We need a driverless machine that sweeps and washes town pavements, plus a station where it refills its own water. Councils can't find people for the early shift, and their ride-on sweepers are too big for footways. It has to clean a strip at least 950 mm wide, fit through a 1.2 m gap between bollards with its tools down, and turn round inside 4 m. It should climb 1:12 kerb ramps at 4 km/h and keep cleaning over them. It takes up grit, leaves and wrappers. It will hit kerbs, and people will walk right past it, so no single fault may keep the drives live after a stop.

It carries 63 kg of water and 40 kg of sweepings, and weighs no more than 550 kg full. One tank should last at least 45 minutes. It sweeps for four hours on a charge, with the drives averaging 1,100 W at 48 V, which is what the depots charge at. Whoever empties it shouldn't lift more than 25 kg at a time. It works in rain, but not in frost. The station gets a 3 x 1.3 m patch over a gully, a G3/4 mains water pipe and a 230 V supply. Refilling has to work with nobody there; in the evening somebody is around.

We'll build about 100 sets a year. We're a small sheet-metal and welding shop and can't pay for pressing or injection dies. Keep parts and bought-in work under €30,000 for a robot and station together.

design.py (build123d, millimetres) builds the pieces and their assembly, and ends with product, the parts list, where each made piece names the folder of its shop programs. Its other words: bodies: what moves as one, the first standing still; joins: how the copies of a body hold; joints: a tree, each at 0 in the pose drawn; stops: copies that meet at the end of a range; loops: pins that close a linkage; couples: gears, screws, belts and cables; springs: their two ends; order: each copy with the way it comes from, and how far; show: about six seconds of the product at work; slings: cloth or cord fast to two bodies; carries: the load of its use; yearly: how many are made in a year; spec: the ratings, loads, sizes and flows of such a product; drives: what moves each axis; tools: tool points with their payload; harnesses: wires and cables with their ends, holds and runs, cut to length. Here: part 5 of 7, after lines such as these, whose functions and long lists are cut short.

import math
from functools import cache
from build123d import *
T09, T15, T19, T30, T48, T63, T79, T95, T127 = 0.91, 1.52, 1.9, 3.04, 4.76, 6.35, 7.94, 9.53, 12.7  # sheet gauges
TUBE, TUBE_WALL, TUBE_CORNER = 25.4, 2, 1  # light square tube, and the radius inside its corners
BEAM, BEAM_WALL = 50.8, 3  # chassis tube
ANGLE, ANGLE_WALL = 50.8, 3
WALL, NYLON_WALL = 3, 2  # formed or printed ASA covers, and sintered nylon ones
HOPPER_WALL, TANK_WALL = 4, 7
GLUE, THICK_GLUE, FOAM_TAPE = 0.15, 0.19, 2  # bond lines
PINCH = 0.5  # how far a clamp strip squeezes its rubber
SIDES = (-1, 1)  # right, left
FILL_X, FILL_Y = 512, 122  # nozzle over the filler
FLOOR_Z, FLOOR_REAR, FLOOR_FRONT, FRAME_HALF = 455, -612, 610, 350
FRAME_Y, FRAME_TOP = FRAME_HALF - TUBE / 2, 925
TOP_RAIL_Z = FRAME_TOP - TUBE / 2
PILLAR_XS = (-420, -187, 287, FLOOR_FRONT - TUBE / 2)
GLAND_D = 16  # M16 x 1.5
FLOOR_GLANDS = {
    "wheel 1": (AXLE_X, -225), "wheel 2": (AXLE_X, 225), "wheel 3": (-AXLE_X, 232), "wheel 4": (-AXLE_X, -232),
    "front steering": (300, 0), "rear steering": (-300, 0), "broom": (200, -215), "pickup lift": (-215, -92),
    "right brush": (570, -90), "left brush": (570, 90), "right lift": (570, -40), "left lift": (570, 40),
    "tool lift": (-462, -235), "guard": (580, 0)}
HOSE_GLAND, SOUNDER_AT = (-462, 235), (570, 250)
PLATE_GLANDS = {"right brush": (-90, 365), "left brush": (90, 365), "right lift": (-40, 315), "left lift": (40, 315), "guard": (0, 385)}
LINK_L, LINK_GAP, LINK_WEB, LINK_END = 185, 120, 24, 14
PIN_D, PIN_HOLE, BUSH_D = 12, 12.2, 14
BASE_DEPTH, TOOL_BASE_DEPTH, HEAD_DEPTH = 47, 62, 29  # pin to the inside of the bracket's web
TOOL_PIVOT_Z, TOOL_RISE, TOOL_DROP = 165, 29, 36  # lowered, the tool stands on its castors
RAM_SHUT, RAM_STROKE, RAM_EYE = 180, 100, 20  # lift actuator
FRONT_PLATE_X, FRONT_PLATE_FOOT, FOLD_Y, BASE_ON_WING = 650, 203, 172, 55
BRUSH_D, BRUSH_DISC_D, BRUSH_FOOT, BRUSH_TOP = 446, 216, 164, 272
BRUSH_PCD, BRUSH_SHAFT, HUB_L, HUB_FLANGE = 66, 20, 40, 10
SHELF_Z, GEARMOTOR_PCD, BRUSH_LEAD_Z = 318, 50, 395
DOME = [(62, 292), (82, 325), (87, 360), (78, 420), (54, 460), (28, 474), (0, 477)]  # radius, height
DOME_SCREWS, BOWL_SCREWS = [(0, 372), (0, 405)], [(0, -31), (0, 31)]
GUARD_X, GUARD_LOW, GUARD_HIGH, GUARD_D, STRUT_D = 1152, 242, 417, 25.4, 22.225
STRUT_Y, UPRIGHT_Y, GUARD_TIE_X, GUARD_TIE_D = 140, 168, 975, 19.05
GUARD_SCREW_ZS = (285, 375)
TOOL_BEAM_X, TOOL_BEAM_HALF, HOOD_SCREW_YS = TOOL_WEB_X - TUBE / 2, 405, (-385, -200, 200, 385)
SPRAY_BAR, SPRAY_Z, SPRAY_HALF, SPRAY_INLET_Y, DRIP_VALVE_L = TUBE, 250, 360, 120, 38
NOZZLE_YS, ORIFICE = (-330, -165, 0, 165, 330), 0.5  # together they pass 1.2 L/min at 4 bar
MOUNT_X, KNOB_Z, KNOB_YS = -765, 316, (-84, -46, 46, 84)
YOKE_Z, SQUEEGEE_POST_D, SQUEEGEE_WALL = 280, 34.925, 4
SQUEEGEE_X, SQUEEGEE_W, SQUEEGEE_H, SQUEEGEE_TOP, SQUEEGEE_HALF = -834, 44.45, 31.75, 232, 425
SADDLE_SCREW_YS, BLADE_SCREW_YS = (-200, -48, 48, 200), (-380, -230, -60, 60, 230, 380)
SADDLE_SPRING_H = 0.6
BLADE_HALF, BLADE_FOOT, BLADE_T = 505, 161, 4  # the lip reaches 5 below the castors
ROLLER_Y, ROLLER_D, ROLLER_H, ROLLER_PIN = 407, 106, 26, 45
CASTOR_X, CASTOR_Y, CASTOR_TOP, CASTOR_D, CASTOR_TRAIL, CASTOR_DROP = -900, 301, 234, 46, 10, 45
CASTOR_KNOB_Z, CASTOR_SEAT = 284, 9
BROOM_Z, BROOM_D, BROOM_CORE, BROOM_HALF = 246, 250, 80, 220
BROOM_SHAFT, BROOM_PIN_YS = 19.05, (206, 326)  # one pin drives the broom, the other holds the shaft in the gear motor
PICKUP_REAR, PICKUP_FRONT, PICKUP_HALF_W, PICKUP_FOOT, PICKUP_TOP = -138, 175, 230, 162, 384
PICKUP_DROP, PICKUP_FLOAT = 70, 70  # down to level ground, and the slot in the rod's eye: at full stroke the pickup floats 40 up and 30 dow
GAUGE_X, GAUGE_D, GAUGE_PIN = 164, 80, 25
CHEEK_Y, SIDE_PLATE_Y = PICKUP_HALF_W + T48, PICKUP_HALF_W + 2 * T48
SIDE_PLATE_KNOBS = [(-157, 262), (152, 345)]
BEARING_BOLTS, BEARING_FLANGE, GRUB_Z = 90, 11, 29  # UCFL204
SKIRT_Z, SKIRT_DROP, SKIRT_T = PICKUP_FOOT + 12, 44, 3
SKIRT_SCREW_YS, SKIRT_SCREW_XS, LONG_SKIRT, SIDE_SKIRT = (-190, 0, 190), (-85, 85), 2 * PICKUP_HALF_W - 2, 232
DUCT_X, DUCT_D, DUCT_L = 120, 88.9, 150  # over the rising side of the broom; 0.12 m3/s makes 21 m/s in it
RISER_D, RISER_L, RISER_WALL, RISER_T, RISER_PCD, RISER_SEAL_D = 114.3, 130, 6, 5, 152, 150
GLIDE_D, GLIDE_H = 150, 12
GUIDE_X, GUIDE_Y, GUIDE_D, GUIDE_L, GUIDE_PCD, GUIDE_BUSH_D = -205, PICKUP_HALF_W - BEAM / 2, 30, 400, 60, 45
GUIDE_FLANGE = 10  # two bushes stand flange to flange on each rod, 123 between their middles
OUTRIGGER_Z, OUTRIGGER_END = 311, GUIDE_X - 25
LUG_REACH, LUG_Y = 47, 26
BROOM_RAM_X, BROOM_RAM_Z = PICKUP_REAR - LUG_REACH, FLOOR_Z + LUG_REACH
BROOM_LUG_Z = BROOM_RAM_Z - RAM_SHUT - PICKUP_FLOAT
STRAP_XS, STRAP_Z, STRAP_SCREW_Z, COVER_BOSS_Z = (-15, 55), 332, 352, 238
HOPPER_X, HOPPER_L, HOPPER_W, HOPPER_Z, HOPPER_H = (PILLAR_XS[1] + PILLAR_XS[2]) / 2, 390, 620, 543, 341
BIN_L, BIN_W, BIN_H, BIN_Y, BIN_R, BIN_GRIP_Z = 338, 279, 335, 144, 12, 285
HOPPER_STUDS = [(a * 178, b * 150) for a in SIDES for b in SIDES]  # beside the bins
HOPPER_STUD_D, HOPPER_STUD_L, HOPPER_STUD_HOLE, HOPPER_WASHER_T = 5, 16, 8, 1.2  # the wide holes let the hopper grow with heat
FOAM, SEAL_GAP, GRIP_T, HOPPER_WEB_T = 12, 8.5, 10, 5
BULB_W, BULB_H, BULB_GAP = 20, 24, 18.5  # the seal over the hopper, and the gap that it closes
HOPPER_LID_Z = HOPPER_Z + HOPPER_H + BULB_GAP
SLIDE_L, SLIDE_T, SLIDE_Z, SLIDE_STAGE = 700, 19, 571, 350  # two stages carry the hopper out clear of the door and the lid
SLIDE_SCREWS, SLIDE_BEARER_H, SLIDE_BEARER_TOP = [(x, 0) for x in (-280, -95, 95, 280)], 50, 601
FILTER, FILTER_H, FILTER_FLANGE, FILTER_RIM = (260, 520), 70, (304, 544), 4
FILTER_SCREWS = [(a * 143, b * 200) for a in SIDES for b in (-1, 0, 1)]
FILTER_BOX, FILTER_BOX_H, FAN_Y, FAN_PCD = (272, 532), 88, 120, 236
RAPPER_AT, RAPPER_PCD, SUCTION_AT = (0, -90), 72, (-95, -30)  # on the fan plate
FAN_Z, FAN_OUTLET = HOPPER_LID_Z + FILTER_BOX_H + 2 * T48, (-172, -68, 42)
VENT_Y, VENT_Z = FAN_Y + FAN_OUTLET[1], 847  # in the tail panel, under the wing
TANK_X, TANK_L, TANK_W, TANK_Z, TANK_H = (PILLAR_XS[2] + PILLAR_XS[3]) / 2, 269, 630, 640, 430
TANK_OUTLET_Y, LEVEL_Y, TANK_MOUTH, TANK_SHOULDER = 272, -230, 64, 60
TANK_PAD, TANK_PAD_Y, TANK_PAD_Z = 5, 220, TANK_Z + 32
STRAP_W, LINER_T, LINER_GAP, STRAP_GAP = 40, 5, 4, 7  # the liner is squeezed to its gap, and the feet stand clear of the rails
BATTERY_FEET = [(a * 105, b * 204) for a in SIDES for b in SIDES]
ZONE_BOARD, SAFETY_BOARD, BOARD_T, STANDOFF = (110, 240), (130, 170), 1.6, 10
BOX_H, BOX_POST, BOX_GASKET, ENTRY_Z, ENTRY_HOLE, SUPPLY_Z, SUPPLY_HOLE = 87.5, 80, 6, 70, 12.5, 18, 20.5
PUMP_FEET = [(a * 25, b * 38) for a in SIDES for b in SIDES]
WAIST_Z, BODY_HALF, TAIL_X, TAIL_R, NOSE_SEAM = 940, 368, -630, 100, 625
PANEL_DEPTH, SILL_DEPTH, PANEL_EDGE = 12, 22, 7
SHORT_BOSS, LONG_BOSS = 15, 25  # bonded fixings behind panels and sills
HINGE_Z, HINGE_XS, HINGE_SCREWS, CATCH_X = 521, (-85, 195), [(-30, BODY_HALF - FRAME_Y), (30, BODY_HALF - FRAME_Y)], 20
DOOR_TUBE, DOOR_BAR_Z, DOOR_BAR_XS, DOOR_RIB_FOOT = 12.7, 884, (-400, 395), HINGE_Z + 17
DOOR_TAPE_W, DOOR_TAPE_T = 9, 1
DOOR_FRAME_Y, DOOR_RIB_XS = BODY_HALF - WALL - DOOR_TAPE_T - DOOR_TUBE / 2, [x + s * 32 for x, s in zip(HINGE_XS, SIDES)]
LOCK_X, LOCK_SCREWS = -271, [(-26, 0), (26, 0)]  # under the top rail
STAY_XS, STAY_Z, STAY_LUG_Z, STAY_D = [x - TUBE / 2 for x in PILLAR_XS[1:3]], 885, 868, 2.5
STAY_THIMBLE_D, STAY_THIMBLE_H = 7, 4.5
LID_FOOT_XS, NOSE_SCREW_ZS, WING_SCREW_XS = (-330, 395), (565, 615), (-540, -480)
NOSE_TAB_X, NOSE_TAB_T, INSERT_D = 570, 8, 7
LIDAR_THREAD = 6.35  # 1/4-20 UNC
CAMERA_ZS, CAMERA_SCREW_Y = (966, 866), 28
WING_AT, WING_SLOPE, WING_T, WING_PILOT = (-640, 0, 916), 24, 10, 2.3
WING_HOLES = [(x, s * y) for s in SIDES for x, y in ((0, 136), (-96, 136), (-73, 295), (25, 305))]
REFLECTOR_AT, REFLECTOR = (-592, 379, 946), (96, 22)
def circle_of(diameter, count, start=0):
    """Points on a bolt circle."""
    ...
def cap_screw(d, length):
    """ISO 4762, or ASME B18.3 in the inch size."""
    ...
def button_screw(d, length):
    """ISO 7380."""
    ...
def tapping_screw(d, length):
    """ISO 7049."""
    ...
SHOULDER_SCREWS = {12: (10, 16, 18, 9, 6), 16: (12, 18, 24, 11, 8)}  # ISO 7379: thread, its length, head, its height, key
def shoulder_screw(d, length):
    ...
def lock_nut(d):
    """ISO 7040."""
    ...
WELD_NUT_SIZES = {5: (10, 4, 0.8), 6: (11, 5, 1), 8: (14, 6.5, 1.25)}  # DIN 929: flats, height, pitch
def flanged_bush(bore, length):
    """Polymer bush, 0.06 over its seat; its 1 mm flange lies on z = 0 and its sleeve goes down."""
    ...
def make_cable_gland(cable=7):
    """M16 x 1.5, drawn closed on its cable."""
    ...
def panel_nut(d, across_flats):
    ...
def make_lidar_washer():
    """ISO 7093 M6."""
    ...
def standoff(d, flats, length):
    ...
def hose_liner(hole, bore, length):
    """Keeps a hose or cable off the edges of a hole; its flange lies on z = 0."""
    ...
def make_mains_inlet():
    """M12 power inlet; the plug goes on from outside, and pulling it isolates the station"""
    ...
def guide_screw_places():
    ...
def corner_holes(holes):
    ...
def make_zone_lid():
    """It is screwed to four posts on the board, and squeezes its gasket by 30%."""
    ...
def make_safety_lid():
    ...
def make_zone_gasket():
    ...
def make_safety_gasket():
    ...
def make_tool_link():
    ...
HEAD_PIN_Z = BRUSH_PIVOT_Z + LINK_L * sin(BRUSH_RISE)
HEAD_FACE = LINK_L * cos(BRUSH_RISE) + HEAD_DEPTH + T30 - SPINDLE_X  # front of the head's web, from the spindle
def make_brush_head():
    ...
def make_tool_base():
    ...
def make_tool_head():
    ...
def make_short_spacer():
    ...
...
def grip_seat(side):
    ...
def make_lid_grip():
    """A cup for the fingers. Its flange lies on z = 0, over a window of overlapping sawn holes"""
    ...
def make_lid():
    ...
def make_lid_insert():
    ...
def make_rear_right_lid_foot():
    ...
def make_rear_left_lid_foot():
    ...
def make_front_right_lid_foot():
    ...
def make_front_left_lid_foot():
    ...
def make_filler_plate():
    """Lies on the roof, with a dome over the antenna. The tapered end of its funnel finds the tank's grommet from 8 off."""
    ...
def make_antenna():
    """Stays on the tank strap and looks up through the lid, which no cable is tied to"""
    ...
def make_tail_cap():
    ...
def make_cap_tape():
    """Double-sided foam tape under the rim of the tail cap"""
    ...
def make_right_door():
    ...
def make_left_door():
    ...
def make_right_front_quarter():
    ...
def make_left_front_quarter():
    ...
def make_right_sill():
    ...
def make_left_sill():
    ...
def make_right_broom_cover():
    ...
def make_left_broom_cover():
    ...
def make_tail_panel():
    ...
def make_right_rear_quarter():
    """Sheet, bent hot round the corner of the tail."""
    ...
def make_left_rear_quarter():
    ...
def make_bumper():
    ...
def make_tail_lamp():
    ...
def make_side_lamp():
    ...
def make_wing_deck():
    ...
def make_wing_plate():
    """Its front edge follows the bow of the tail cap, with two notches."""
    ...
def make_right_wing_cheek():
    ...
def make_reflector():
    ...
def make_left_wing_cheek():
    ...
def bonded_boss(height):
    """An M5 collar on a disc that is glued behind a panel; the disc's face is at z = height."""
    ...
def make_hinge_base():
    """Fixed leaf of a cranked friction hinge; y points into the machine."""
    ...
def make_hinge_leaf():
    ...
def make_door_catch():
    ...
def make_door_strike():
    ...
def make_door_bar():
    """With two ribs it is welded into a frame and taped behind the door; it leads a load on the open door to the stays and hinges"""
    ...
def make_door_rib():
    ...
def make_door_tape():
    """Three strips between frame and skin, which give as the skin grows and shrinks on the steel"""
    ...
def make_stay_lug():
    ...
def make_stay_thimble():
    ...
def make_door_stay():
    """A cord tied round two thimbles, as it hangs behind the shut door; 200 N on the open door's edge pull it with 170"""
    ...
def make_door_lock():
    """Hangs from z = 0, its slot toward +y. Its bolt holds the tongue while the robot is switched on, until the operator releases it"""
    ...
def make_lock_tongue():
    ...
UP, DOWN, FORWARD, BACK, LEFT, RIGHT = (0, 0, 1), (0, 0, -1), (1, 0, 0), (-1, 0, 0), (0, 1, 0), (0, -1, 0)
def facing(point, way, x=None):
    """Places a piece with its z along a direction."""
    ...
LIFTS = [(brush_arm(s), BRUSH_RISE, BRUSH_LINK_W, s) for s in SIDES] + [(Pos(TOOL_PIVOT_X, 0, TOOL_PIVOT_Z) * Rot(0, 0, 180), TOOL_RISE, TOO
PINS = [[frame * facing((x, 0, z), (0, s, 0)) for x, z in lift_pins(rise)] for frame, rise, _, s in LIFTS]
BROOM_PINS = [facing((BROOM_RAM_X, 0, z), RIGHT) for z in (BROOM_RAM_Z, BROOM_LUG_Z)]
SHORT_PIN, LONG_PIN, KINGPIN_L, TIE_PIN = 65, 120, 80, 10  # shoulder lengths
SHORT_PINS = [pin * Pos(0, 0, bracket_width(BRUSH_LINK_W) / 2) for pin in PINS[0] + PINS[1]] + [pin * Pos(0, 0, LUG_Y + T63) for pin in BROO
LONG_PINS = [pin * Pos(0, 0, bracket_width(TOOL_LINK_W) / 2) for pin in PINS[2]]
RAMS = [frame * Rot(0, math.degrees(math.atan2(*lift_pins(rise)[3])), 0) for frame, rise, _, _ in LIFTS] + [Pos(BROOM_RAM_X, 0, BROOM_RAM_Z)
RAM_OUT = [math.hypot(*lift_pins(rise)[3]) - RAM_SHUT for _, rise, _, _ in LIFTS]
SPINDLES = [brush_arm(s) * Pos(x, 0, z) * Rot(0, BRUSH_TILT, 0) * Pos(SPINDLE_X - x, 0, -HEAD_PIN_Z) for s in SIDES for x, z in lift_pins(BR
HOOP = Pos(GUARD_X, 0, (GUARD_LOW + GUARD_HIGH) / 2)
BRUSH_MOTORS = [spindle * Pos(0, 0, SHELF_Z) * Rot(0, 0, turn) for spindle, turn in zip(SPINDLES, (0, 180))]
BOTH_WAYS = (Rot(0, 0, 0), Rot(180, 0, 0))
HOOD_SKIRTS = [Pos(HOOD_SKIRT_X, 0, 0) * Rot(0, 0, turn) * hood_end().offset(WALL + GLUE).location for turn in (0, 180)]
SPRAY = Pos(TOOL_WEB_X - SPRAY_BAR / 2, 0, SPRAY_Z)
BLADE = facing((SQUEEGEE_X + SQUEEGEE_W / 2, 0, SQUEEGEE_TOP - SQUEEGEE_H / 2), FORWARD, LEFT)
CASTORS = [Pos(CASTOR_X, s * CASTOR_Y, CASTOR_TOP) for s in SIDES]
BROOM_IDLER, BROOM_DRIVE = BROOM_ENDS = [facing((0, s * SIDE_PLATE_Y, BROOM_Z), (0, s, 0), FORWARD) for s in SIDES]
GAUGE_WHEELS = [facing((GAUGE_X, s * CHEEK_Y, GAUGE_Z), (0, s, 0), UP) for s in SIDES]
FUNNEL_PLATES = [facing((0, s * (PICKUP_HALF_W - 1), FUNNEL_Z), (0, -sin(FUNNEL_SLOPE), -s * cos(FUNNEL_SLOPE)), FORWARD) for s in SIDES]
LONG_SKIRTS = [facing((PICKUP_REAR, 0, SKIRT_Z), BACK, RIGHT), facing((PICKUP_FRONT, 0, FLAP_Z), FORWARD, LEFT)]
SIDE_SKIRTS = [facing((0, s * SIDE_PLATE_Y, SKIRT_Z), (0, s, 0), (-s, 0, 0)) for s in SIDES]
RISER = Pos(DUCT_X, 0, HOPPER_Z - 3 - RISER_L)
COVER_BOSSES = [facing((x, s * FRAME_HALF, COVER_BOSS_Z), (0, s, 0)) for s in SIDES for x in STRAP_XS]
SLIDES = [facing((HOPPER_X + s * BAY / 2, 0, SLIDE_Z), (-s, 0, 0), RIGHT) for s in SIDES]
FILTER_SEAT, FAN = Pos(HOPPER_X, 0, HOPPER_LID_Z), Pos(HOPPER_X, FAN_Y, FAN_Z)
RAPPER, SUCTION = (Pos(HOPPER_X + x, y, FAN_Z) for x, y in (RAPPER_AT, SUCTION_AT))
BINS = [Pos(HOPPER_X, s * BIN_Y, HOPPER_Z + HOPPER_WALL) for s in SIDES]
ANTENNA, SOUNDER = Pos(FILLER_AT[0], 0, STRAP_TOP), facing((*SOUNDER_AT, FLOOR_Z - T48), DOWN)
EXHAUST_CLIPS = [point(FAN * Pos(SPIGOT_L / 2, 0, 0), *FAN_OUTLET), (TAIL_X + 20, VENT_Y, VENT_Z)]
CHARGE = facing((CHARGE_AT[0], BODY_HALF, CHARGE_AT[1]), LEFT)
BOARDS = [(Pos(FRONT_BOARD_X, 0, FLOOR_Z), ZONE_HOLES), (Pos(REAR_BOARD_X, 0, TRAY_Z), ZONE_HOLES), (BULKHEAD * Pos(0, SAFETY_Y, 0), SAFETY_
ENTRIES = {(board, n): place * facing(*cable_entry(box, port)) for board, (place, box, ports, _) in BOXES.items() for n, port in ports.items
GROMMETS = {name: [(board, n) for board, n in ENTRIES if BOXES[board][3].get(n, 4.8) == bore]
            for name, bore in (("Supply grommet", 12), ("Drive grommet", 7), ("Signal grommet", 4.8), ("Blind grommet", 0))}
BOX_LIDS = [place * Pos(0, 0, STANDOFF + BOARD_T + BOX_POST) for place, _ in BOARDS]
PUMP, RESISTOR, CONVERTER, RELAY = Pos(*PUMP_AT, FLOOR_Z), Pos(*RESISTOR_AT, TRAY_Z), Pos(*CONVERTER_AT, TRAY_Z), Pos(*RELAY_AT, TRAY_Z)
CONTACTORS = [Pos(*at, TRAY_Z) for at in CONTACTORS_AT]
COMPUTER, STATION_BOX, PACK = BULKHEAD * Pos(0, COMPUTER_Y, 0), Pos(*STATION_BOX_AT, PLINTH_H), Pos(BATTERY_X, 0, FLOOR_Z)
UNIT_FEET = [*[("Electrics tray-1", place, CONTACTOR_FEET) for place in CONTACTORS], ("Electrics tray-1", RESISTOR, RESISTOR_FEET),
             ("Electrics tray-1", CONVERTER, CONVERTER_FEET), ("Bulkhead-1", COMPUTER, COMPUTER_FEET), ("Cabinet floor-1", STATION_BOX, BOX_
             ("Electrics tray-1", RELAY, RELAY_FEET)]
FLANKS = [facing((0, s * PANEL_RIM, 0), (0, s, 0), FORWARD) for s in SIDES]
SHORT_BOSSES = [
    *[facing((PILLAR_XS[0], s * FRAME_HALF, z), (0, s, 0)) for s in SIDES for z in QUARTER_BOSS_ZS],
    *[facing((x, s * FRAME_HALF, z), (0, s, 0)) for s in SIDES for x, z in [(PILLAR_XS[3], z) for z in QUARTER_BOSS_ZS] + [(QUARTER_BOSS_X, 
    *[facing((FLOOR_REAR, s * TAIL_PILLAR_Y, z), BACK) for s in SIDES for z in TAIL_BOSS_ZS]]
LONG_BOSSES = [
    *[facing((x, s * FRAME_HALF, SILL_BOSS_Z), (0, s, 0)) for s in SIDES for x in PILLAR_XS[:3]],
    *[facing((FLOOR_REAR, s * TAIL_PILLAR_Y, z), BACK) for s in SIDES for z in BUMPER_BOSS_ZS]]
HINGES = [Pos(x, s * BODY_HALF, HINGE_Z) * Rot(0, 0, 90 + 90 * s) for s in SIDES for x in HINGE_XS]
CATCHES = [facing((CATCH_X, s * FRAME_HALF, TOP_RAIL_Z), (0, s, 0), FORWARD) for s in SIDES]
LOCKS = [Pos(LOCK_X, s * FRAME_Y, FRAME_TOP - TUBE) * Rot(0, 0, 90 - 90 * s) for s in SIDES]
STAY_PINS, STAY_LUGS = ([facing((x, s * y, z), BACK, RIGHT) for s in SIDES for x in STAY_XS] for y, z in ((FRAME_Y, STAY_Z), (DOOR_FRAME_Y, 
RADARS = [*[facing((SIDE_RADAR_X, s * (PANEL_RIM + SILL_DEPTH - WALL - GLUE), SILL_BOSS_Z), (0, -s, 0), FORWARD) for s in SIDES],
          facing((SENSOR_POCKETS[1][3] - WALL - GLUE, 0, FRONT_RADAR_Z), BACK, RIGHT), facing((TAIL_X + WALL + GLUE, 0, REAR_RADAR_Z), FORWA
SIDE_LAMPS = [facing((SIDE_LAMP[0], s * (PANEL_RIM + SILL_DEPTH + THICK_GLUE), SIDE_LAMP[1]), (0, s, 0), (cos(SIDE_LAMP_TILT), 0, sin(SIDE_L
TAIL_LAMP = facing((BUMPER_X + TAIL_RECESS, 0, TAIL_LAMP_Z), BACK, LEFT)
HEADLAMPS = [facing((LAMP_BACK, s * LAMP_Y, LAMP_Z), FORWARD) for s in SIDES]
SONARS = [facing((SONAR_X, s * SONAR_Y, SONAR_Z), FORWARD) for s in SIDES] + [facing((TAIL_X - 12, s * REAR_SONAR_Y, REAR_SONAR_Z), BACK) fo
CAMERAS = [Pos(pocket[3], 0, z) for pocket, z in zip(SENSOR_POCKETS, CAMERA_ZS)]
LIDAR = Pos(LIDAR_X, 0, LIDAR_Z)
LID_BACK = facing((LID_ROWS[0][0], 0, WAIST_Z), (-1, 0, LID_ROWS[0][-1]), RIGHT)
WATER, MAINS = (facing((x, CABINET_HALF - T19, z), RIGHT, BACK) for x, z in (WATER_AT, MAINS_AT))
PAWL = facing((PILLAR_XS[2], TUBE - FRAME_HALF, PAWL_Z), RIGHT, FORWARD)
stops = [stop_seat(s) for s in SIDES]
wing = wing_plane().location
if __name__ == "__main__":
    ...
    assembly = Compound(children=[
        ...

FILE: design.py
        *[spindle * Pos(HEAD_FACE - T30 - HEAD_DEPTH, 0, HEAD_PIN_Z) * Rot(0, 0, 180) * make_brush_head() for spindle in SPINDLES],  # Brush head
        LIFTS[2][0] * make_tool_base(),  # Tool base-1
        *[LIFTS[2][0] * Pos(0, 0, z) * Rot(0, -TOOL_RISE, 0) * flip * make_tool_link() for z, flip in zip((0, LINK_GAP), BOTH_WAYS)],  # Tool link
        Pos(PINS[2][2].position) * make_tool_head(),  # Tool head-1
        *[pin * flip * Pos(0, 0, lift[2] / 2) * flanged_bush(PIN_D, 3) for lift, pins in zip(LIFTS, PINS) for pin in pins[::2] + pins[1::2] for flip in BOTH_WAYS],  # Link bush
        *[pin * shoulder_screw(PIN_D, SHORT_PIN) for pin in SHORT_PINS],  # Short pin
        *[pin * shoulder_screw(PIN_D, LONG_PIN) for pin in LONG_PINS],  # Long pin
        *[pin * facing((0, 0, -SHORT_PIN), DOWN) * lock_nut(10) for pin in SHORT_PINS],  # Pin nut
        *[pin * facing((0, 0, -LONG_PIN), DOWN) * lock_nut(10) for pin in LONG_PINS],  # Pin nut
        *[pin * flip * Pos(0, 0, RAM_EYE / 2 + 0.1) * make_short_spacer() for pin in PINS[0][::3] + PINS[1][::3] for flip in BOTH_WAYS],  # Short spacer
        *[pin * flip * Pos(0, 0, RAM_EYE / 2 + 0.1) * make_lug_spacer() for pin in BROOM_PINS for flip in BOTH_WAYS],  # Lug spacer
        *[pin * flip * Pos(0, 0, RAM_EYE / 2 + 0.1) * make_long_spacer() for pin in PINS[2][::3] for flip in BOTH_WAYS],  # Long spacer
        *[ram * make_actuator_case() for ram in RAMS[:3]],  # Actuator case
        *[ram * Pos(0, 0, out) * actuator_rod() for ram, out in zip(RAMS, RAM_OUT)],  # Actuator rod
        RAMS[3] * make_actuator_case(),  # Pickup actuator case-1
        RAMS[3] * actuator_rod(PICKUP_FLOAT),  # Pickup actuator rod-1

        *[spindle * Pos(0, 0, SHELF_Z - T48) * make_motor_shelf() for spindle in SPINDLES],  # Motor shelf
        *[motor * make_brush_motor() for motor in BRUSH_MOTORS],  # Brush motor
        *[spindle * make_brush_shaft() for spindle in SPINDLES],  # Brush shaft
        *[motor * facing((x, y, -T48), DOWN) * cap_screw(5, 12) for motor in BRUSH_MOTORS for x, y in circle_of(GEARMOTOR_PCD, 4, 45)],  # Motor screw
        *[spindle * make_brush_key() for spindle in SPINDLES],  # Brush key
        *[spindle * Pos(0, 0, BRUSH_TOP) * make_brush_hub() for spindle in SPINDLES],  # Brush hub
        *[spindle * Pos(0, 0, BRUSH_TOP - T30) * make_hub_washer() for spindle in SPINDLES],  # Hub washer
        *[spindle * facing((0, 0, BRUSH_TOP - T30), DOWN) * cap_screw(8, 20) for spindle in SPINDLES],  # Hub screw
        *[spindle * Pos(0, 0, BRUSH_TOP) * make_brush_disc() for spindle in SPINDLES],  # Brush disc
        *[spindle * Pos(0, 0, BRUSH_TOP) * make_brush_bristles() for spindle in SPINDLES],  # Brush bristles
        *[spindle * facing((x, y, BRUSH_TOP - 18), DOWN) * cap_screw(8, 30) for spindle in SPINDLES for x, y in circle_of(BRUSH_PCD, 3, 60)],  # Brush screw
        SPINDLES[0] * make_right_dome(),  # Right dome-1
        SPINDLES[1] * make_left_dome(),  # Left dome-1
        *[spindle * facing((HEAD_FACE - T30, y, z), BACK) * tapping_screw(4.2, 13) for spindle in SPINDLES for y, z in DOME_SCREWS],  # Dome screw
        *[spindle * make_string_guard() for spindle in SPINDLES],  # String guard
        *[spindle * facing((x, y, DOME[0][1]), DOWN) * button_screw(4, 25) for spindle in SPINDLES for x, y in BOWL_SCREWS],  # String guard screw

        *[HOOP * flip * make_guard_loop() for flip in BOTH_WAYS],  # Guard loop
        HOOP * make_contact_edge(),  # Contact edge-1
        *[Pos(GUARD_X - STRUT_L, s * STRUT_Y, z) * Rot(90, 0, 0) * make_guard_strut() for s in SIDES for z in (GUARD_LOW, GUARD_HIGH)],  # Guard strut
        *[facing((GUARD_X, s * UPRIGHT_Y, GUARD_LOW), LEFT, UP) * make_guard_upright() for s in SIDES],  # Guard upright
        facing((GUARD_TIE_X, -STRUT_Y, GUARD_LOW), FORWARD, LEFT) * make_guard_tie(),  # Guard tie-1
        *[facing((FRONT_PLATE_X, s * STRUT_Y, 0), FORWARD, UP) * make_guard_foot() for s in SIDES],  # Guard foot
        *[facing((FRONT_PLATE_X + T63, s * STRUT_Y, z), FORWARD) * cap_screw(8, 20) for s in SIDES for z in GUARD_SCREW_ZS],  # Guard screw

        Pos(TOOL_BEAM_X, 0, TOOL_BEAM_Z) * make_tool_beam(),  # Tool beam-1
        SPRAY * make_spray_bar(),  # Spray bar-1
        *[SPRAY * facing((0, s * SPRAY_HALF, 0), (0, s, 0), FORWARD) * make_spray_bar_cap() for s in SIDES],  # Spray bar cap
        *[SPRAY * facing((0, y, -SPRAY_BAR / 2), DOWN, LEFT) * make_spray_nozzle() for y in NOZZLE_YS],  # Spray nozzle
        SPRAY * facing((SPRAY_BAR / 2, SPRAY_INLET_Y, 0), FORWARD) * make_drip_valve(),  # Drip valve-1
        Location() * make_squeegee_mount(),  # Squeegee mount-1
        Pos(MOUNT_X, 0, YOKE_Z) * Rot(0, 0, 180) * make_squeegee_yoke(),  # Squeegee yoke-1
        *[facing((MOUNT_X - T79, y, KNOB_Z), BACK) * star_knob(6, 16, 32) for y in KNOB_YS],  # Yoke knob
        Pos(SQUEEGEE_X, 0, SQUEEGEE_TOP + T48) * make_squeegee_post(),  # Squeegee post-1
        Pos(SQUEEGEE_X, 0, SQUEEGEE_TOP) * make_squeegee_saddle(),  # Squeegee saddle-1
        *[Pos(SQUEEGEE_X, 0, SQUEEGEE_TOP + T48 + T63 / 2) * flip * Pos(0, 0, -T63 / 2) * make_saddle_bar() for flip in BOTH_WAYS],  # Saddle bar
        *[Pos(SQUEEGEE_X, y, SQUEEGEE_TOP + T48) * make_saddle_spring() for y in SADDLE_SCREW_YS],  # Saddle spring
        *[Pos(SQUEEGEE_X, y, SQUEEGEE_TOP + T48 + SADDLE_SPRING_H) * button_screw(6, 16) for y in SADDLE_SCREW_YS],  # Saddle screw
        Pos(SQUEEGEE_X, 0, SQUEEGEE_TOP - SQUEEGEE_H / 2) * make_squeegee_rail(),  # Squeegee rail-1
        Pos(SQUEEGEE_X, 0, SQUEEGEE_TOP - SQUEEGEE_WALL - T95) * make_top_nut_bar(),  # Top nut bar-1
        BLADE * Pos(0, 0, -SQUEEGEE_WALL - T48) * make_blade_nut_bar(),  # Blade nut bar-1
        BLADE * make_squeegee_blade(),  # Squeegee blade-1
        BLADE * Pos(0, 0, BLADE_T - PINCH) * make_blade_strip(),  # Blade strip-1
        *[BLADE * Pos(y, 0, BLADE_T - PINCH + T19) * button_screw(5, 16) for y in BLADE_SCREW_YS],  # Blade screw
        *[Pos(SQUEEGEE_X, s * ROLLER_Y, SQUEEGEE_TOP + 0.1) * make_guide_roller() for s in SIDES],  # Guide roller
        *[Pos(SQUEEGEE_X, s * ROLLER_Y, SQUEEGEE_TOP - SQUEEGEE_WALL + ROLLER_PIN) * shoulder_screw(PIN_D, ROLLER_PIN) for s in SIDES],  # Roller pin
        *[Pos(0, s * CASTOR_Y, 0) * make_castor_bracket() for s in SIDES],  # Castor bracket
        *[Pos(SQUEEGEE_X, s * CASTOR_Y, CASTOR_KNOB_Z) * star_knob(8, 65, 40) for s in SIDES],  # Castor knob
        *[castor * make_castor_stem() for castor in CASTORS],  # Castor stem
        *[castor * Pos(0, 0, CASTOR_SEAT) * lock_nut(8) for castor in CASTORS],  # Castor nut
        *[castor * make_castor_fork() for castor in CASTORS],  # Castor fork
        *[castor * facing((-CASTOR_TRAIL, 0, -CASTOR_DROP), LEFT) * make_castor_wheel() for castor in CASTORS],  # Castor wheel
        Location() * make_right_hood(),  # Right hood-1
        Location() * make_left_hood(),  # Left hood-1
        Location() * make_right_hood_shoulder(),  # Right hood shoulder-1
        Location() * make_left_hood_shoulder(),  # Left hood shoulder-1
        Location() * make_hood_bridge(),  # Hood bridge-1
        Location() * make_hood_arch(),  # Hood arch-1
        Location() * make_shoulder_cover(),  # Shoulder cover-1
        *[place * make_hood_skirt() for place in HOOD_SKIRTS],  # Hood skirt

        Location() * make_broom_housing(),  # Broom housing-1
        *[facing((0, s * (CHEEK_Y - T48 / 2) + T48 / 2, 0), RIGHT, FORWARD) * make_broom_cheek() for s in SIDES],  # Broom cheek
        *[place * Pos(0, 0, -T19 / 2) * make_funnel_plate() for place in FUNNEL_PLATES],  # Funnel plate

        Pos(DUCT_X, 0, PICKUP_TOP) * make_duct(),  # Duct-1
        *[facing((BROOM_RAM_X, s * LUG_Y, FLOOR_Z), (0, s, 0), UP) * make_lift_lug() for s in SIDES],  # Lift lug
        *[facing((PICKUP_REAR, s * LUG_Y, BROOM_LUG_Z), (0, s, 0), BACK) * make_lift_lug() for s in SIDES],  # Lift lug
        *[Pos(0, s * GUIDE_Y, OUTRIGGER_Z) * make_outrigger() for s in SIDES],  # Outrigger
        *[Pos(GUIDE_X, s * GUIDE_Y, OUTRIGGER_Z - BEAM / 2 + BEAM_WALL) * make_guide_rod() for s in SIDES],  # Guide rod
        *[facing((GUIDE_X, s * GUIDE_Y, OUTRIGGER_Z - BEAM / 2), DOWN) * button_screw(8, 16) for s in SIDES],  # Guide rod screw
        *[Pos(GUIDE_X, s * GUIDE_Y, FLOOR_Z + GUIDE_FLANGE) * flip * Pos(0, 0, -GUIDE_FLANGE) * make_guide_bush() for flip in BOTH_WAYS for s in SIDES],  # Guide bush
        *[Pos(x, y, FLOOR_Z + 2 * GUIDE_FLANGE) * cap_screw(6, 25) for x, y in guide_screw_places()],  # Guide bush screw
        *[wheel * Pos(0, 0, 0.25) * make_gauge_wheel() for wheel in GAUGE_WHEELS],  # Gauge wheel
        *[wheel * Pos(0, 0, GAUGE_PIN) * shoulder_screw(PIN_D, GAUGE_PIN) for wheel in GAUGE_WHEELS],  # Gauge pin
        *[wheel * facing((0, 0, -T48), DOWN, FORWARD) * lock_nut(10) for wheel in GAUGE_WHEELS],  # Gauge nut
        *[facing((0, s * (SIDE_PLATE_Y - T48 / 2) + T48 / 2, 0), RIGHT, FORWARD) * make_broom_side_plate() for s in SIDES],  # Broom side plate
        *[facing((x, s * SIDE_PLATE_Y, z), (0, s, 0)) * star_knob(6, 16, 32) for s in SIDES for x, z in SIDE_PLATE_KNOBS],  # Broom knob
        Pos(0, 0, BROOM_Z) * make_broom_shaft(),  # Broom shaft-1
        Pos(0, 0, BROOM_Z) * make_broom(),  # Broom-1
        *[Pos(0, y, BROOM_Z) * make_spring_pin() for y in BROOM_PIN_YS],  # Spring pin
        BROOM_IDLER * make_bearing_housing(),  # Bearing housing-1
        BROOM_IDLER * make_bearing_ring(),  # Bearing ring-1
        BROOM_IDLER * facing((BROOM_SHAFT / 2 + 6, 0, GRUB_Z), FORWARD) * make_grub_screw(),  # Grub screw-1
        BROOM_DRIVE * make_broom_motor(),  # Broom motor-1
        BROOM_DRIVE * make_broom_output(),  # Broom output-1
        *[end * facing((x, y, -T48), DOWN, FORWARD) * make_bearing_screw() for end in BROOM_ENDS for x, y in circle_of(BEARING_BOLTS, 2)],  # Bearing screw
        *[end * Pos(x, y, BEARING_FLANGE) * lock_nut(10) for end in BROOM_ENDS for x, y in circle_of(BEARING_BOLTS, 2)],  # Bearing nut
        LONG_SKIRTS[0] * make_rear_skirt(),  # Rear skirt-1
        LONG_SKIRTS[1] * make_front_skirt(),  # Front skirt-1
        *[place * make_side_skirt() for place in SIDE_SKIRTS],  # Side skirt
        *[place * Pos(0, 0, SKIRT_T - PINCH) * make_long_skirt_strip() for place in LONG_SKIRTS],  # Long skirt strip
        *[place * Pos(0, 0, SKIRT_T - PINCH) * make_side_skirt_strip() for place in SIDE_SKIRTS],  # Side skirt strip
        *[place * Pos(y, 0, SKIRT_T - PINCH + T19) * button_screw(5, 12) for place in LONG_SKIRTS for y in SKIRT_SCREW_YS],  # Strip screw
        *[place * Pos(x, 0, SKIRT_T - PINCH + T19) * button_screw(5, 12) for place in SIDE_SKIRTS for x in SKIRT_SCREW_XS],  # Strip screw
        *[facing((sum(STRAP_XS) / 2, s * FRAME_HALF, STRAP_Z), DOWN, (0, -s, 0)) * make_cover_strap() for s in SIDES],  # Cover strap
        *[facing((x, s * (SIDE_PLATE_Y + T30), STRAP_SCREW_Z), (0, s, 0)) * button_screw(5, 10) for s in SIDES for x in STRAP_XS],  # Strap screw
        *[boss * facing((0, 0, -T30), DOWN) * button_screw(5, 10) for boss in COVER_BOSSES],  # Strap screw
        FLANKS[0] * make_right_broom_cover(),  # Right broom cover-1
        FLANKS[1] * make_left_broom_cover(),  # Left broom cover-1
        RISER * make_riser(),  # Riser-1
        RISER * make_duct_cuff(),  # Duct cuff-1
        Pos(DUCT_X, 0, FLOOR_Z) * make_riser_flange(),  # Riser flange-1
        Pos(DUCT_X, 0, COLLAR_Z - RISER_T) * make_riser_collar(),  # Riser collar-1
        Pos(DUCT_X, 0, COLLAR_Z) * make_riser_seal(),  # Riser seal-1
        Pos(DUCT_X, 0, HOPPER_Z - GLIDE_H) * make_glide_ring(),  # Glide ring-1
        *[Pos(DUCT_X + x, y, FLOOR_Z + 5) * button_screw(5, 12) for x, y in circle_of(RISER_PCD, 3)],  # Riser screw

        Pos(HOPPER_X, 0, HOPPER_Z) * make_hopper(),  # Hopper-1
        Pos(DUCT_X, 0, HOPPER_Z + HOPPER_WALL) * make_standpipe(),  # Standpipe-1
        BINS[0] * make_right_bin(),  # Right bin-1
        BINS[1] * make_left_bin(),  # Left bin-1
        Pos(HOPPER_X, -HOPPER_W / 2, HOPPER_Z + 260) * Rot(0, 0, 180) * make_hopper_grip(),  # Hopper grip-1
        *[tub * Pos(s * (BIN_L / 2 - HOPPER_WALL), 0, BIN_GRIP_Z) * Rot(0, 0, 90 * s) * make_hopper_grip() for tub in BINS for s in SIDES],  # Bin grip
        facing((DUCT_X, -HOPPER_WEB_T / 2, HOPPER_Z + HOPPER_WALL), LEFT, BACK) * make_hopper_web(),  # Hopper web-1
        facing((DUCT_X, HOPPER_WEB_T / 2, HOPPER_Z + HOPPER_WALL), RIGHT, FORWARD) * make_short_hopper_web(),  # Short hopper web-1
        Pos(HOPPER_X, 0, HOPPER_Z - T19) * make_drawer(),  # Drawer-1
        *[Pos(HOPPER_X + x, y, HOPPER_Z - T19) * make_hopper_stud() for x, y in HOPPER_STUDS],  # Hopper stud
        *[Pos(HOPPER_X + x, y, HOPPER_Z + HOPPER_WALL) * make_hopper_washer() for x, y in HOPPER_STUDS],  # Hopper washer
        *[Pos(HOPPER_X + x, y, HOPPER_Z + HOPPER_WALL + HOPPER_WASHER_T) * lock_nut(HOPPER_STUD_D) for x, y in HOPPER_STUDS],  # Hopper nut
        *[place * make_slide_outer() for place in SLIDES],  # Slide outer
        *[place * make_slide_middle() for place in SLIDES],  # Slide middle
        *[place * make_slide_inner() for place in SLIDES],  # Slide inner
        *[place * facing((x, y, -T63), DOWN) * button_screw(5, 12) for place in SLIDES for x, y in SLIDE_SCREWS],  # Slide screw
        *[place * Pos(x, y, SLIDE_T + T19) * button_screw(5, 10) for place in SLIDES for x, y in SLIDE_SCREWS],  # Drawer screw
        PAWL * Pos(0, 0, -T63 - 0.1) * make_hopper_pawl(),  # Hopper pawl-1
        PAWL * facing((0, 0, -T63 - 0.2), DOWN) * cap_screw(5, 40),  # Pawl screw-1
        PAWL * Pos(0, 0, TUBE) * lock_nut(5),  # Pawl nut-1
        Pos(HOPPER_X, 0, HOPPER_LID_Z - BULB_H) * make_hopper_seal(),  # Hopper seal-1
        FILTER_SEAT * make_filter(),  # Filter-1
        FILTER_SEAT * Pos(0, 0, -FILTER_RIM - T15) * make_leaf_screen(),  # Leaf screen-1
        Pos(HOPPER_X, 0, FAN_Z - T48) * make_fan_plate(),  # Fan plate-1
        RAPPER * make_filter_rapper(),  # Filter rapper-1
        *[RAPPER * Pos(x, y, 3) * button_screw(5, 8) for x, y in circle_of(RAPPER_PCD, 4, 45)],  # Rapper screw
        SUCTION * make_suction_sensor(),  # Suction sensor-1
        *[FILTER_SEAT * facing((x, y, -FILTER_RIM - T15), DOWN) * make_filter_screw() for x, y in FILTER_SCREWS],  # Filter screw
        FAN * make_fan_case(),  # Fan case-1
        FAN * make_fan_wheel(),  # Fan wheel-1
        *[FAN * Pos(x, y, 3) * button_screw(5, 8) for x, y in circle_of(FAN_PCD, 4)],  # Fan screw
        Pos(0, VENT_Y, 0) * make_exhaust_hose(),  # Exhaust hose-1
        *[facing(at, FORWARD, RIGHT) * make_exhaust_clip() for at in EXHAUST_CLIPS],  # Exhaust clip
        facing((TAIL_X - GLUE, VENT_Y, VENT_Z), BACK, RIGHT) * make_exhaust_vent(),  # Exhaust vent-1
        Pos(TANK_X, 0, TANK_Z) * make_tank(),  # Tank-1
        Pos(TANK_X, 0, 0) * make_tank_strap(),  # Tank strap-1
        Pos(TANK_X, 0, 0) * make_strap_liner(),  # Strap liner-1
        *[facing((x + a * (TUBE / 2 + ANGLE_WALL), s * TANK_PAD_Y, TANK_PAD_Z), (a, 0, 0), LEFT) * make_tank_pad() for x, a in zip(PILLAR_XS[2:], (1, -1)) for s in SIDES],  # Tank pad
        *[Pos(TANK_X, s * FRAME_Y, FRAME_TOP + STRAP_GAP + T48) * cap_screw(5, 50) for s in SIDES],  # Tank screw
        Pos(FILL_X, FILL_Y, TANK_Z + TANK_H) * make_funnel_seal(),  # Funnel seal-1
        facing((TANK_X, TANK_OUTLET_Y, TANK_Z), DOWN) * make_hose_tail(),  # Tank outlet-1
        facing((TANK_X, LEVEL_Y, TANK_Z), DOWN) * make_level_sensor(),  # Level sensor-1
        PUMP * make_pump(),  # Pump-1
        *[PUMP * Pos(x, y, 3) * button_screw(5, 8) for x, y in PUMP_FEET],  # Pump screw
        PACK * make_battery(),  # Battery-1
        *[PACK * Pos(x, y, 3) * cap_screw(8, 16) for x, y in BATTERY_FEET],  # Battery screw
        *[place * make_contactor() for place in CONTACTORS],  # Contactor
        RESISTOR * make_precharge_resistor(),  # Precharge resistor-1
        RELAY * make_precharge_relay(),  # Precharge relay-1
        SOUNDER * make_sounder(),  # Sounder-1
        CONVERTER * make_converter(),  # Converter-1
        COMPUTER * make_computer(),  # Computer-1
        *[unit * Pos(x, y, 3) * button_screw(5, 10) for _, unit, feet in UNIT_FEET for x, y in feet],  # Unit screw
        *[place * Pos(0, 0, STANDOFF) * make_zone_board() for place, _ in BOARDS[:2]],  # Zone board
        BOARDS[2][0] * Pos(0, 0, STANDOFF) * make_safety_board(),  # Safety board-1
        *[place * Pos(x, y, 0) * standoff(3, 5.5, STANDOFF) for place, holes in BOARDS for x, y in holes],  # Standoff
        *[place * Pos(x, y, STANDOFF + BOARD_T) * button_screw(3, 6) for place, holes in BOARDS for x, y in holes if not y],  # Board screw
        *[place * Pos(x, y, STANDOFF + BOARD_T) * standoff(3, 5.5, BOX_POST) for place, holes in BOARDS for x, y in corner_holes(holes)],  # Lid post
        *[lid * Pos(0, 0, -BOX_GASKET) * make_zone_gasket() for lid in BOX_LIDS[:2]],  # Zone gasket
        *[lid * make_zone_lid() for lid in BOX_LIDS[:2]],  # Zone lid
        BOX_LIDS[2] * Pos(0, 0, -BOX_GASKET) * make_safety_gasket(),  # Safety gasket-1
        BOX_LIDS[2] * make_safety_lid(),  # Safety lid-1
        *[lid * Pos(x, y, T19) * button_screw(3, 6) for lid, (_, holes) in zip(BOX_LIDS, BOARDS) for x, y in corner_holes(holes)],  # Box screw
        *[ENTRIES[port] * hose_liner(SUPPLY_HOLE, 12, 5) for port in GROMMETS["Supply grommet"]],  # Supply grommet
        *[ENTRIES[port] * hose_liner(ENTRY_HOLE, 7, 5) for port in GROMMETS["Drive grommet"]],  # Drive grommet
        *[ENTRIES[port] * hose_liner(ENTRY_HOLE, 4.8, 5) for port in GROMMETS["Signal grommet"]],  # Signal grommet
        *[ENTRIES[port] * hose_liner(ENTRY_HOLE, 0, 5) for port in GROMMETS["Blind grommet"]],  # Blind grommet
        *[Pos(x, y, FLOOR_Z) * make_cable_gland() for x, y in FLOOR_GLANDS.values()],  # Cable gland
        *[facing((FRONT_PLATE_X, y, z), FORWARD) * make_cable_gland() for y, z in PLATE_GLANDS.values()],  # Cable gland
        MAINS * make_mains_inlet(),  # Mains inlet-1
        CHARGE * make_charge_socket(),  # Charge socket-1
        Pos(*HOSE_GLAND, FLOOR_Z) * make_cable_gland(10),  # Hose gland-1

        Location() * make_right_rear_quarter(),  # Right rear quarter-1
        Location() * make_left_rear_quarter(),  # Left rear quarter-1
        FLANKS[0] * make_right_front_quarter(),  # Right front quarter-1
        FLANKS[1] * make_left_front_quarter(),  # Left front quarter-1
        FLANKS[0] * make_right_sill(),  # Right sill-1
        FLANKS[1] * make_left_sill(),  # Left sill-1
        facing((TAIL_X + PANEL_DEPTH, 0, 0), BACK, RIGHT) * make_tail_panel(),  # Tail panel-1
        Location() * make_bumper(),  # Bumper-1
        *[boss * bonded_boss(SHORT_BOSS) for boss in SHORT_BOSSES],  # Short boss
        *[Pos(TOOL_BEAM_X, y, TOOL_BEAM_Z + TUBE / 2) * bonded_boss(SHORT_BOSS) for y in HOOD_SCREW_YS],  # Short boss
        *[boss * bonded_boss(LONG_BOSS) for boss in LONG_BOSSES + COVER_BOSSES],  # Long boss
        *[boss * facing((0, 0, -TUBE), DOWN) * cap_screw(5, 35) for boss in SHORT_BOSSES + LONG_BOSSES + CATCHES],  # Panel screw
        *[facing((TOOL_BEAM_X, y, TOOL_BEAM_Z - TUBE / 2), DOWN) * cap_screw(5, 35) for y in HOOD_SCREW_YS],  # Panel screw
        TAIL_LAMP * make_tail_lamp(),  # Tail lamp-1
        *[lamp * make_side_lamp() for lamp in SIDE_LAMPS],  # Side lamp
        FLANKS[0] * make_right_door(),  # Right door-1
        FLANKS[1] * make_left_door(),  # Left door-1
        *[hinge * make_hinge_base() for hinge in HINGES],  # Hinge base
        *[hinge * make_hinge_leaf() for hinge in HINGES],  # Hinge leaf
        *[hinge * Pos(x, y, 0) * button_screw(5, 8) for hinge in HINGES for x, y in HINGE_SCREWS],  # Hinge screw
        *[catch * make_door_catch() for catch in CATCHES],  # Door catch
        *[catch * Pos(0, 0, SHORT_BOSS - T09) * make_door_strike() for catch in CATCHES],  # Door strike
        *[Pos(0, s * DOOR_FRAME_Y, DOOR_BAR_Z) * make_door_bar() for s in SIDES],  # Door bar
        *[Pos(x, s * DOOR_FRAME_Y, 0) * make_door_rib() for s in SIDES for x in DOOR_RIB_XS],  # Door rib
        *[Pos(0, s * (BODY_HALF - WALL - DOOR_TAPE_T / 2), 0) * make_door_tape() for s in SIDES],  # Door tape
        *[facing((LOCK_X, s * (DOOR_FRAME_Y - DOOR_TUBE / 2), DOOR_BAR_Z - T30 / 2), UP, (-s, 0, 0)) * make_lock_tongue() for s in SIDES],  # Lock tongue
        *[lock * make_door_lock() for lock in LOCKS],  # Door lock
        *[lock * Pos(x, y, TUBE) * cap_screw(5, 35) for lock in LOCKS for x, y in LOCK_SCREWS],  # Lock screw
        *[lug * Pos(0, 0, -T63) * make_stay_lug() for lug in STAY_LUGS],  # Stay lug
        *[place * make_stay_thimble() for place in STAY_LUGS + STAY_PINS],  # Stay thimble
        *[facing((x - STAY_THIMBLE_H / 2, s * FRAME_Y, STAY_Z), (s, 0, 0), (0, s, 0)) * make_door_stay() for s in SIDES for x in STAY_XS],  # Door stay
        *[lug * Pos(0, 0, STAY_THIMBLE_H) * button_screw(5, 10) for lug in STAY_LUGS],  # Stay screw
        *[pin * Pos(0, 0, STAY_THIMBLE_H) * cap_screw(5, 40) for pin in STAY_PINS],  # Stay bolt
        *[pin * facing((0, 0, -TUBE), DOWN) * lock_nut(5) for pin in STAY_PINS],  # Stay nut
        Location() * make_right_wing_cheek(),  # Right wing cheek-1
        Location() * make_left_wing_cheek(),  # Left wing cheek-1
        *[facing((REFLECTOR_AT[0], s * REFLECTOR_AT[1], REFLECTOR_AT[2]), (0, s, 0), FORWARD) * make_reflector() for s in SIDES],  # Reflector
        wing * Pos(0, 0, -WING_T) * make_wing_deck(),  # Wing deck-1
        wing * make_wing_plate(),  # Wing plate-1
        *[wing * Pos(x, y, T09) * tapping_screw(2.9, 9.5) for x, y in WING_HOLES],  # Wing plate screw
        *[facing((x, s * (FRAME_HALF - TUBE), TOP_RAIL_Z), (0, -s, 0)) * tapping_screw(4.8, 38) for s in SIDES for x in WING_SCREW_XS],  # Shell screw
        *[facing((FLOOR_FRONT - TUBE, s * FRAME_Y, z), BACK) * tapping_screw(4.8, 38) for s in SIDES for z in NOSE_SCREW_ZS],  # Shell screw
        *[Pos(NOSE_TAB_X, s * FRAME_Y, FRAME_TOP + NOSE_TAB_T) * cap_screw(5, 40) for s in SIDES],  # Nose screw
        *[Pos(x, s * FRAME_Y, FRAME_TOP) * make_lid_insert() for x in LID_FOOT_XS for s in SIDES],  # Lid insert
        *[facing((x, s * FRAME_Y, FRAME_TOP - TUBE), DOWN) * star_knob(5, 35, 25) for x in LID_FOOT_XS for s in SIDES],  # Lid knob
        Location() * make_nose(),  # Nose-1
        Location() * make_right_nose_foot(),  # Right nose foot-1
        Location() * make_left_nose_foot(),  # Left nose foot-1
        Location() * make_right_nose_tab(),  # Right nose tab-1
        Location() * make_left_nose_tab(),  # Left nose tab-1
        Location() * make_roof_gutter(),  # Roof gutter-1
        Location() * make_roof_seal(),  # Roof seal-1
        Location() * make_lidar_boss(),  # Lidar boss-1
        LIDAR * make_lidar_base(),  # Lidar base-1
        LIDAR * make_lidar_window(),  # Lidar window-1
        LIDAR * make_lidar_cap(),  # Lidar cap-1
        LIDAR * facing((0, 0, -5), DOWN) * make_lidar_washer(),  # Lidar washer-1
        LIDAR * facing((0, 0, -6.6), DOWN) * cap_screw(LIDAR_THREAD, 12.7),  # Lidar screw-1
        Location() * make_right_lamp_pocket(),  # Right lamp pocket-1
        Location() * make_left_lamp_pocket(),  # Left lamp pocket-1
        *[lamp * make_headlamp() for lamp in HEADLAMPS],  # Headlamp
        *[lamp * facing((0, 0, -WALL), DOWN) * panel_nut(GLAND_D, 22) for lamp in HEADLAMPS],  # Panel nut
        MAINS * facing((0, 0, -T19), DOWN) * panel_nut(GLAND_D, 22),  # Panel nut-3
        CHARGE * facing((0, 0, -WALL), DOWN) * panel_nut(GLAND_D, 22),  # Panel nut-4
        Location() * make_upper_sensor_pocket(),  # Upper sensor pocket-1
        Location() * make_lower_sensor_pocket(),  # Lower sensor pocket-1
        *[camera * make_camera() for camera in CAMERAS],  # Camera
        *[camera * facing((-WALL, s * CAMERA_SCREW_Y, 0), BACK) * button_screw(4, 10) for camera in CAMERAS for s in SIDES],  # Camera screw
        *[sonar * make_sonar() for sonar in SONARS],  # Sonar
        *[radar * make_radar() for radar in RADARS],  # Radar
        *[stop * make_stop_body() for stop in stops],  # Stop body
        *[stop * make_stop_head() for stop in stops],  # Stop head
        *[stop * Pos(0, 0, -WALL - 0.8) * make_stop_nut() for stop in stops],  # Stop nut
        *[stop * make_stop_contacts() for stop in stops],  # Stop contacts
        Location() * make_lid(),  # Lid-1
        *[grip_seat(s) * Pos(0, 0, GLUE) * make_lid_grip() for s in SIDES],  # Lid grip
        Location() * make_rear_right_lid_foot(),  # Rear right lid foot-1
        Location() * make_rear_left_lid_foot(),  # Rear left lid foot-1

        Location() * make_front_right_lid_foot(),  # Front right lid foot-1
        Location() * make_front_left_lid_foot(),  # Front left lid foot-1
        LID_BACK * make_cap_tape(),  # Cap tape-1
        LID_BACK * Pos(0, 0, FOAM_TAPE) * make_tail_cap(),  # Tail cap-1
        Location() * make_filler_plate(),  # Filler plate-1
        ANTENNA * make_antenna(),  # Antenna-1
    ])


# ======================================================================== pieces

def made(material, finish, names):
    return {name: {"folder": name.lower().replace(" ", "_"), "material": material, "finish": finish} for name in names.split(", ")}


def bought(what, material, finish, grams, *threads):
    return {"bought": what, "material": material, "finish": finish, "grams": grams, **({"threads": list(threads)} if threads else {})}


def male(d, pitch, z0, z1):
    return {"male": True, "d": d, "pitch": pitch, "from": [0, 0, z0], "to": [0, 0, z1]}


def tapped(d, pitch, z0, z1, places=((0, 0),)):
    return [{"male": False, "d": d, "pitch": pitch, "from": [x, y, z0], "to": [x, y, z1]} for x, y in places]


def bought_pin(d, length):
    thread, tail = SHOULDER_SCREWS[d][:2]
    return bought(f"shoulder screw {d} x {length}, M{thread}, ISO 7379, 12.9, zinc flake coated", "alloy steel 42CrMo4", "zinc steel", round(0.0062 * d * d * (length + 28)),
                  male(thread, {10: 1.5, 12: 1.75}[thread], -length, -length - tail))


def bought_weld_nut(d, material, finish):
    flats, high, pitch = WELD_NUT_SIZES[d]
    return bought(f"hexagon weld nut M{d}, DIN 929", material, finish, round(0.005 * flats * flats * high), *tapped(d, pitch, 0, high))


def bought_bush(bore, length):
    return bought(f"dry-running polymer bush with flange, bore {bore}, outside {bore + 2}, sleeve {length}", "acetal (POM)", "dark grey plastic", 1)


STEEL, STAINLESS = "mild steel S235", "stainless steel 304"
CHARCOAL, BLACK, ZINC, GUARD_GREY = "#2b2b2b paint", "black paint", "zinc steel", "#aaa69e paint"
LIGHT, DARK = "#c0c0c0 plastic", "#606060 plastic"
HUB_MOTOR = "geared hub motor 48 V 400 W, planetary 21:1, 36 N m up to 85 rpm, 141 rpm unloaded, with CAN driver, encoder, spring brake and two sealed bearings"
SERVO = "worm gear steering servo 48 V 150 W, 80 N m, 30 deg/s, with CAN driver and absolute encoder"
RAM = "push-only linear actuator 48 V, 1500 N, 8 mm/s, stroke 100, self-locking, its rod free to slide out off the nut, with CAN driver and end switches"
PICKUP_RAM_UNIT = "electric linear actuator 48 V, 1500 N, 8 mm/s, stroke 100, self-locking, with slotted rod eye, CAN driver and end switches"
GEARMOTOR = "brushless planetary gear motor 48 V 90 W, 21:1, 140 rpm, 5 N m, with CAN driver, IP67"
BROOM_DRIVE_UNIT = "brushless right-angle gear motor 48 V 400 W, 5:1, 600 rpm, 6 N m, hollow shaft 19.05, with CAN driver, IP67"
BLOWER = "brushless fan motor 48 V 400 W, 6000 rpm, with impeller, scroll and CAN driver"
LIDAR_UNIT = "16-line lidar 8 W, 103 x 72, power over Ethernet"
STOP = "outdoor mushroom stop switch, 22 mm, latching, 2 NC, 24 V 3 A, M12 socket, IP67"
CASTOR, WHEEL, BRUSH = "swivel castor 46 mm with M8 stem", "pneumatic wheel 300 x 120 on a six-lobed rim", "conical side brush 450 mm, with steel bolt sleeves"
FLANGE_BEARING, DOOR_HINGE = "oval flanged bearing unit UCFL204-12, shaft 19.05", "cranked torque hinge 2 N m"
SLIDE = "three-member ball-bearing telescopic slide 700 x 53 x 19, full extension, 110 kg a pair"
PIPE_PITCH = 1.814  # G3/4

PIECES = {
    **made(STEEL, CHARCOAL, "Platform pan, Right kerb, Left kerb, Kerb cap, End kerb, Bearer, Spine, Centre plate, Ramp plate, Ramp rib, Post base, Post foot, Post, Post web, "
           "Fill arm, Plinth, Plinth beam, Plinth sole, Cabinet floor, Cabinet body, Cabinet upright, Cabinet roof, Cabinet front, Hatch bar, Cabinet hatch, "
           "Kerb sleeve, Plinth sleeve"),
    **made(STEEL, BLACK, "Floor, Chassis rail, Front plate, Axle post, Axle beam, Kingpin sleeve, Servo plate, Rear pillar, Door pillar, Front pillar, "
           "Tail pillar, Top rail, Tail rail, Belt rail, Runner, Runner stop, Slide bearer, Hopper lid, Filter wall, Fan plate, Electrics tray, Cable ladder, "
           "Bulkhead, Canopy, Tool base, Lift lug, Broom housing, Broom cheek, Broom side plate, Funnel plate, Outrigger, Duct, Swing post, "
           "Zone supply wall, Zone drive wall, Upper safety wall, Lower safety wall, Door bar, Door rib, Stay lug, Lock tongue"),
    **made(STEEL, ZINC, "Right knuckle, Left knuckle, Steering crank, Tie rod, Brush base, Brush link, Brush head, Tool link, Motor shelf, Brush hub, Hub washer, "
           "Squeegee yoke, Squeegee post, Squeegee saddle, Saddle bar, Cover strap, Drawer, Hopper pawl, Door strike, Swing ear, Swing lever"),
    **made(STEEL, GUARD_GREY, "Guard loop, Guard strut, Guard upright, Guard tie, Guard foot"),
    **made(STAINLESS, "stainless steel", "Tool head, Tool beam, Spray bar, Spray bar cap, Squeegee mount, Blade strip, Long skirt strip, Side skirt strip, "
           "Top nut bar, Blade nut bar, Broom shaft, Leaf screen, Tank strap, Wing plate"),
    **made("aluminium 5052-H32", "aluminium", "Marker plate, Zone lid, Safety lid"),
    **made("aluminium 5052-H32", CHARCOAL, "Marker mask"),
    **made("aluminium 6061-T6", "aluminium", "Squeegee rail"),
    **made("ASA", LIGHT, "Nose, Lid, Right hood, Left hood, Right broom cover, Left broom cover, "
           "Right door, Left door, Right front quarter, Left front quarter, Right rear quarter, Left rear quarter, Tail panel"),
    **made("ASA", DARK, "Right sill, Left sill, Bumper, Tail cap, Roof gutter, Wing deck, Right wing cheek, Left wing cheek"),
    **made("ASA", LIGHT, "Right lamp pocket, Left lamp pocket, Lower sensor pocket, Hood arch, Right nose foot, Left nose foot, Right nose tab, Left nose tab"),
    **made("PA12", DARK, "String guard, Right hood shoulder, Left hood shoulder, Hood bridge, Lid grip"),
    **made("PA12", LIGHT, "Right dome, Left dome, Lidar boss, Upper sensor pocket, Castor bracket, Shoulder cover, "
           "Rear right lid foot, Rear left lid foot, Front right lid foot, Front left lid foot"),
    **made("PA12", "#333333 plastic", "Fill head, Filler plate, Glide ring"),
    **made("acetal (POM)", "black plastic", "Short spacer, Long spacer, Lug spacer, Guide roller"),
    **made("PP", "black plastic", "Hopper, Right bin, Left bin, Standpipe, Hopper web, Short hopper web, Hopper grip, Riser, Riser flange, Riser collar"),
    "Bin grip": {"folder": "hopper_grip", "material": "PP", "finish": "black plastic"},
    **made("HDPE", "white plastic", "Tank"),
    **made("rubber EPDM", "black rubber", "Squeegee blade, Front skirt, Rear skirt, Side skirt, Tank pad"),
    **made("rubber EPDM", "#9a9a9a rubber", "Hood skirt"),
    **made("foam", "black foam", "Riser seal, Cap tape, Zone gasket, Safety gasket"),
    **made("FR4", "green", "Zone board, Safety board"),

    "Grating": bought("pressed steel grating 1008 x 270 x 25, 33 mm mesh, galvanised", STEEL, "#9a9a9a paint", 6500),
    "Post cap": bought("ribbed plug for a tube of 114.3 x 44.45", "LDPE", "#2b2b2b plastic", 25),
    "Arm plug": bought("ribbed plug for a tube of 25.4 x 25.4", "LDPE", "#2b2b2b plastic", 4),
    "Station aerial": bought("radio aerial, dome 24 on an M18 stud, IP67", "ABS", "light grey plastic", 20, male(18, 1, 0, -20)),
    "Dock sensor": bought("optical presence sensor M18, 24 V, range 400 with background suppression", "stainless steel", "stainless steel", 60, male(18, 1, 0, -35)),
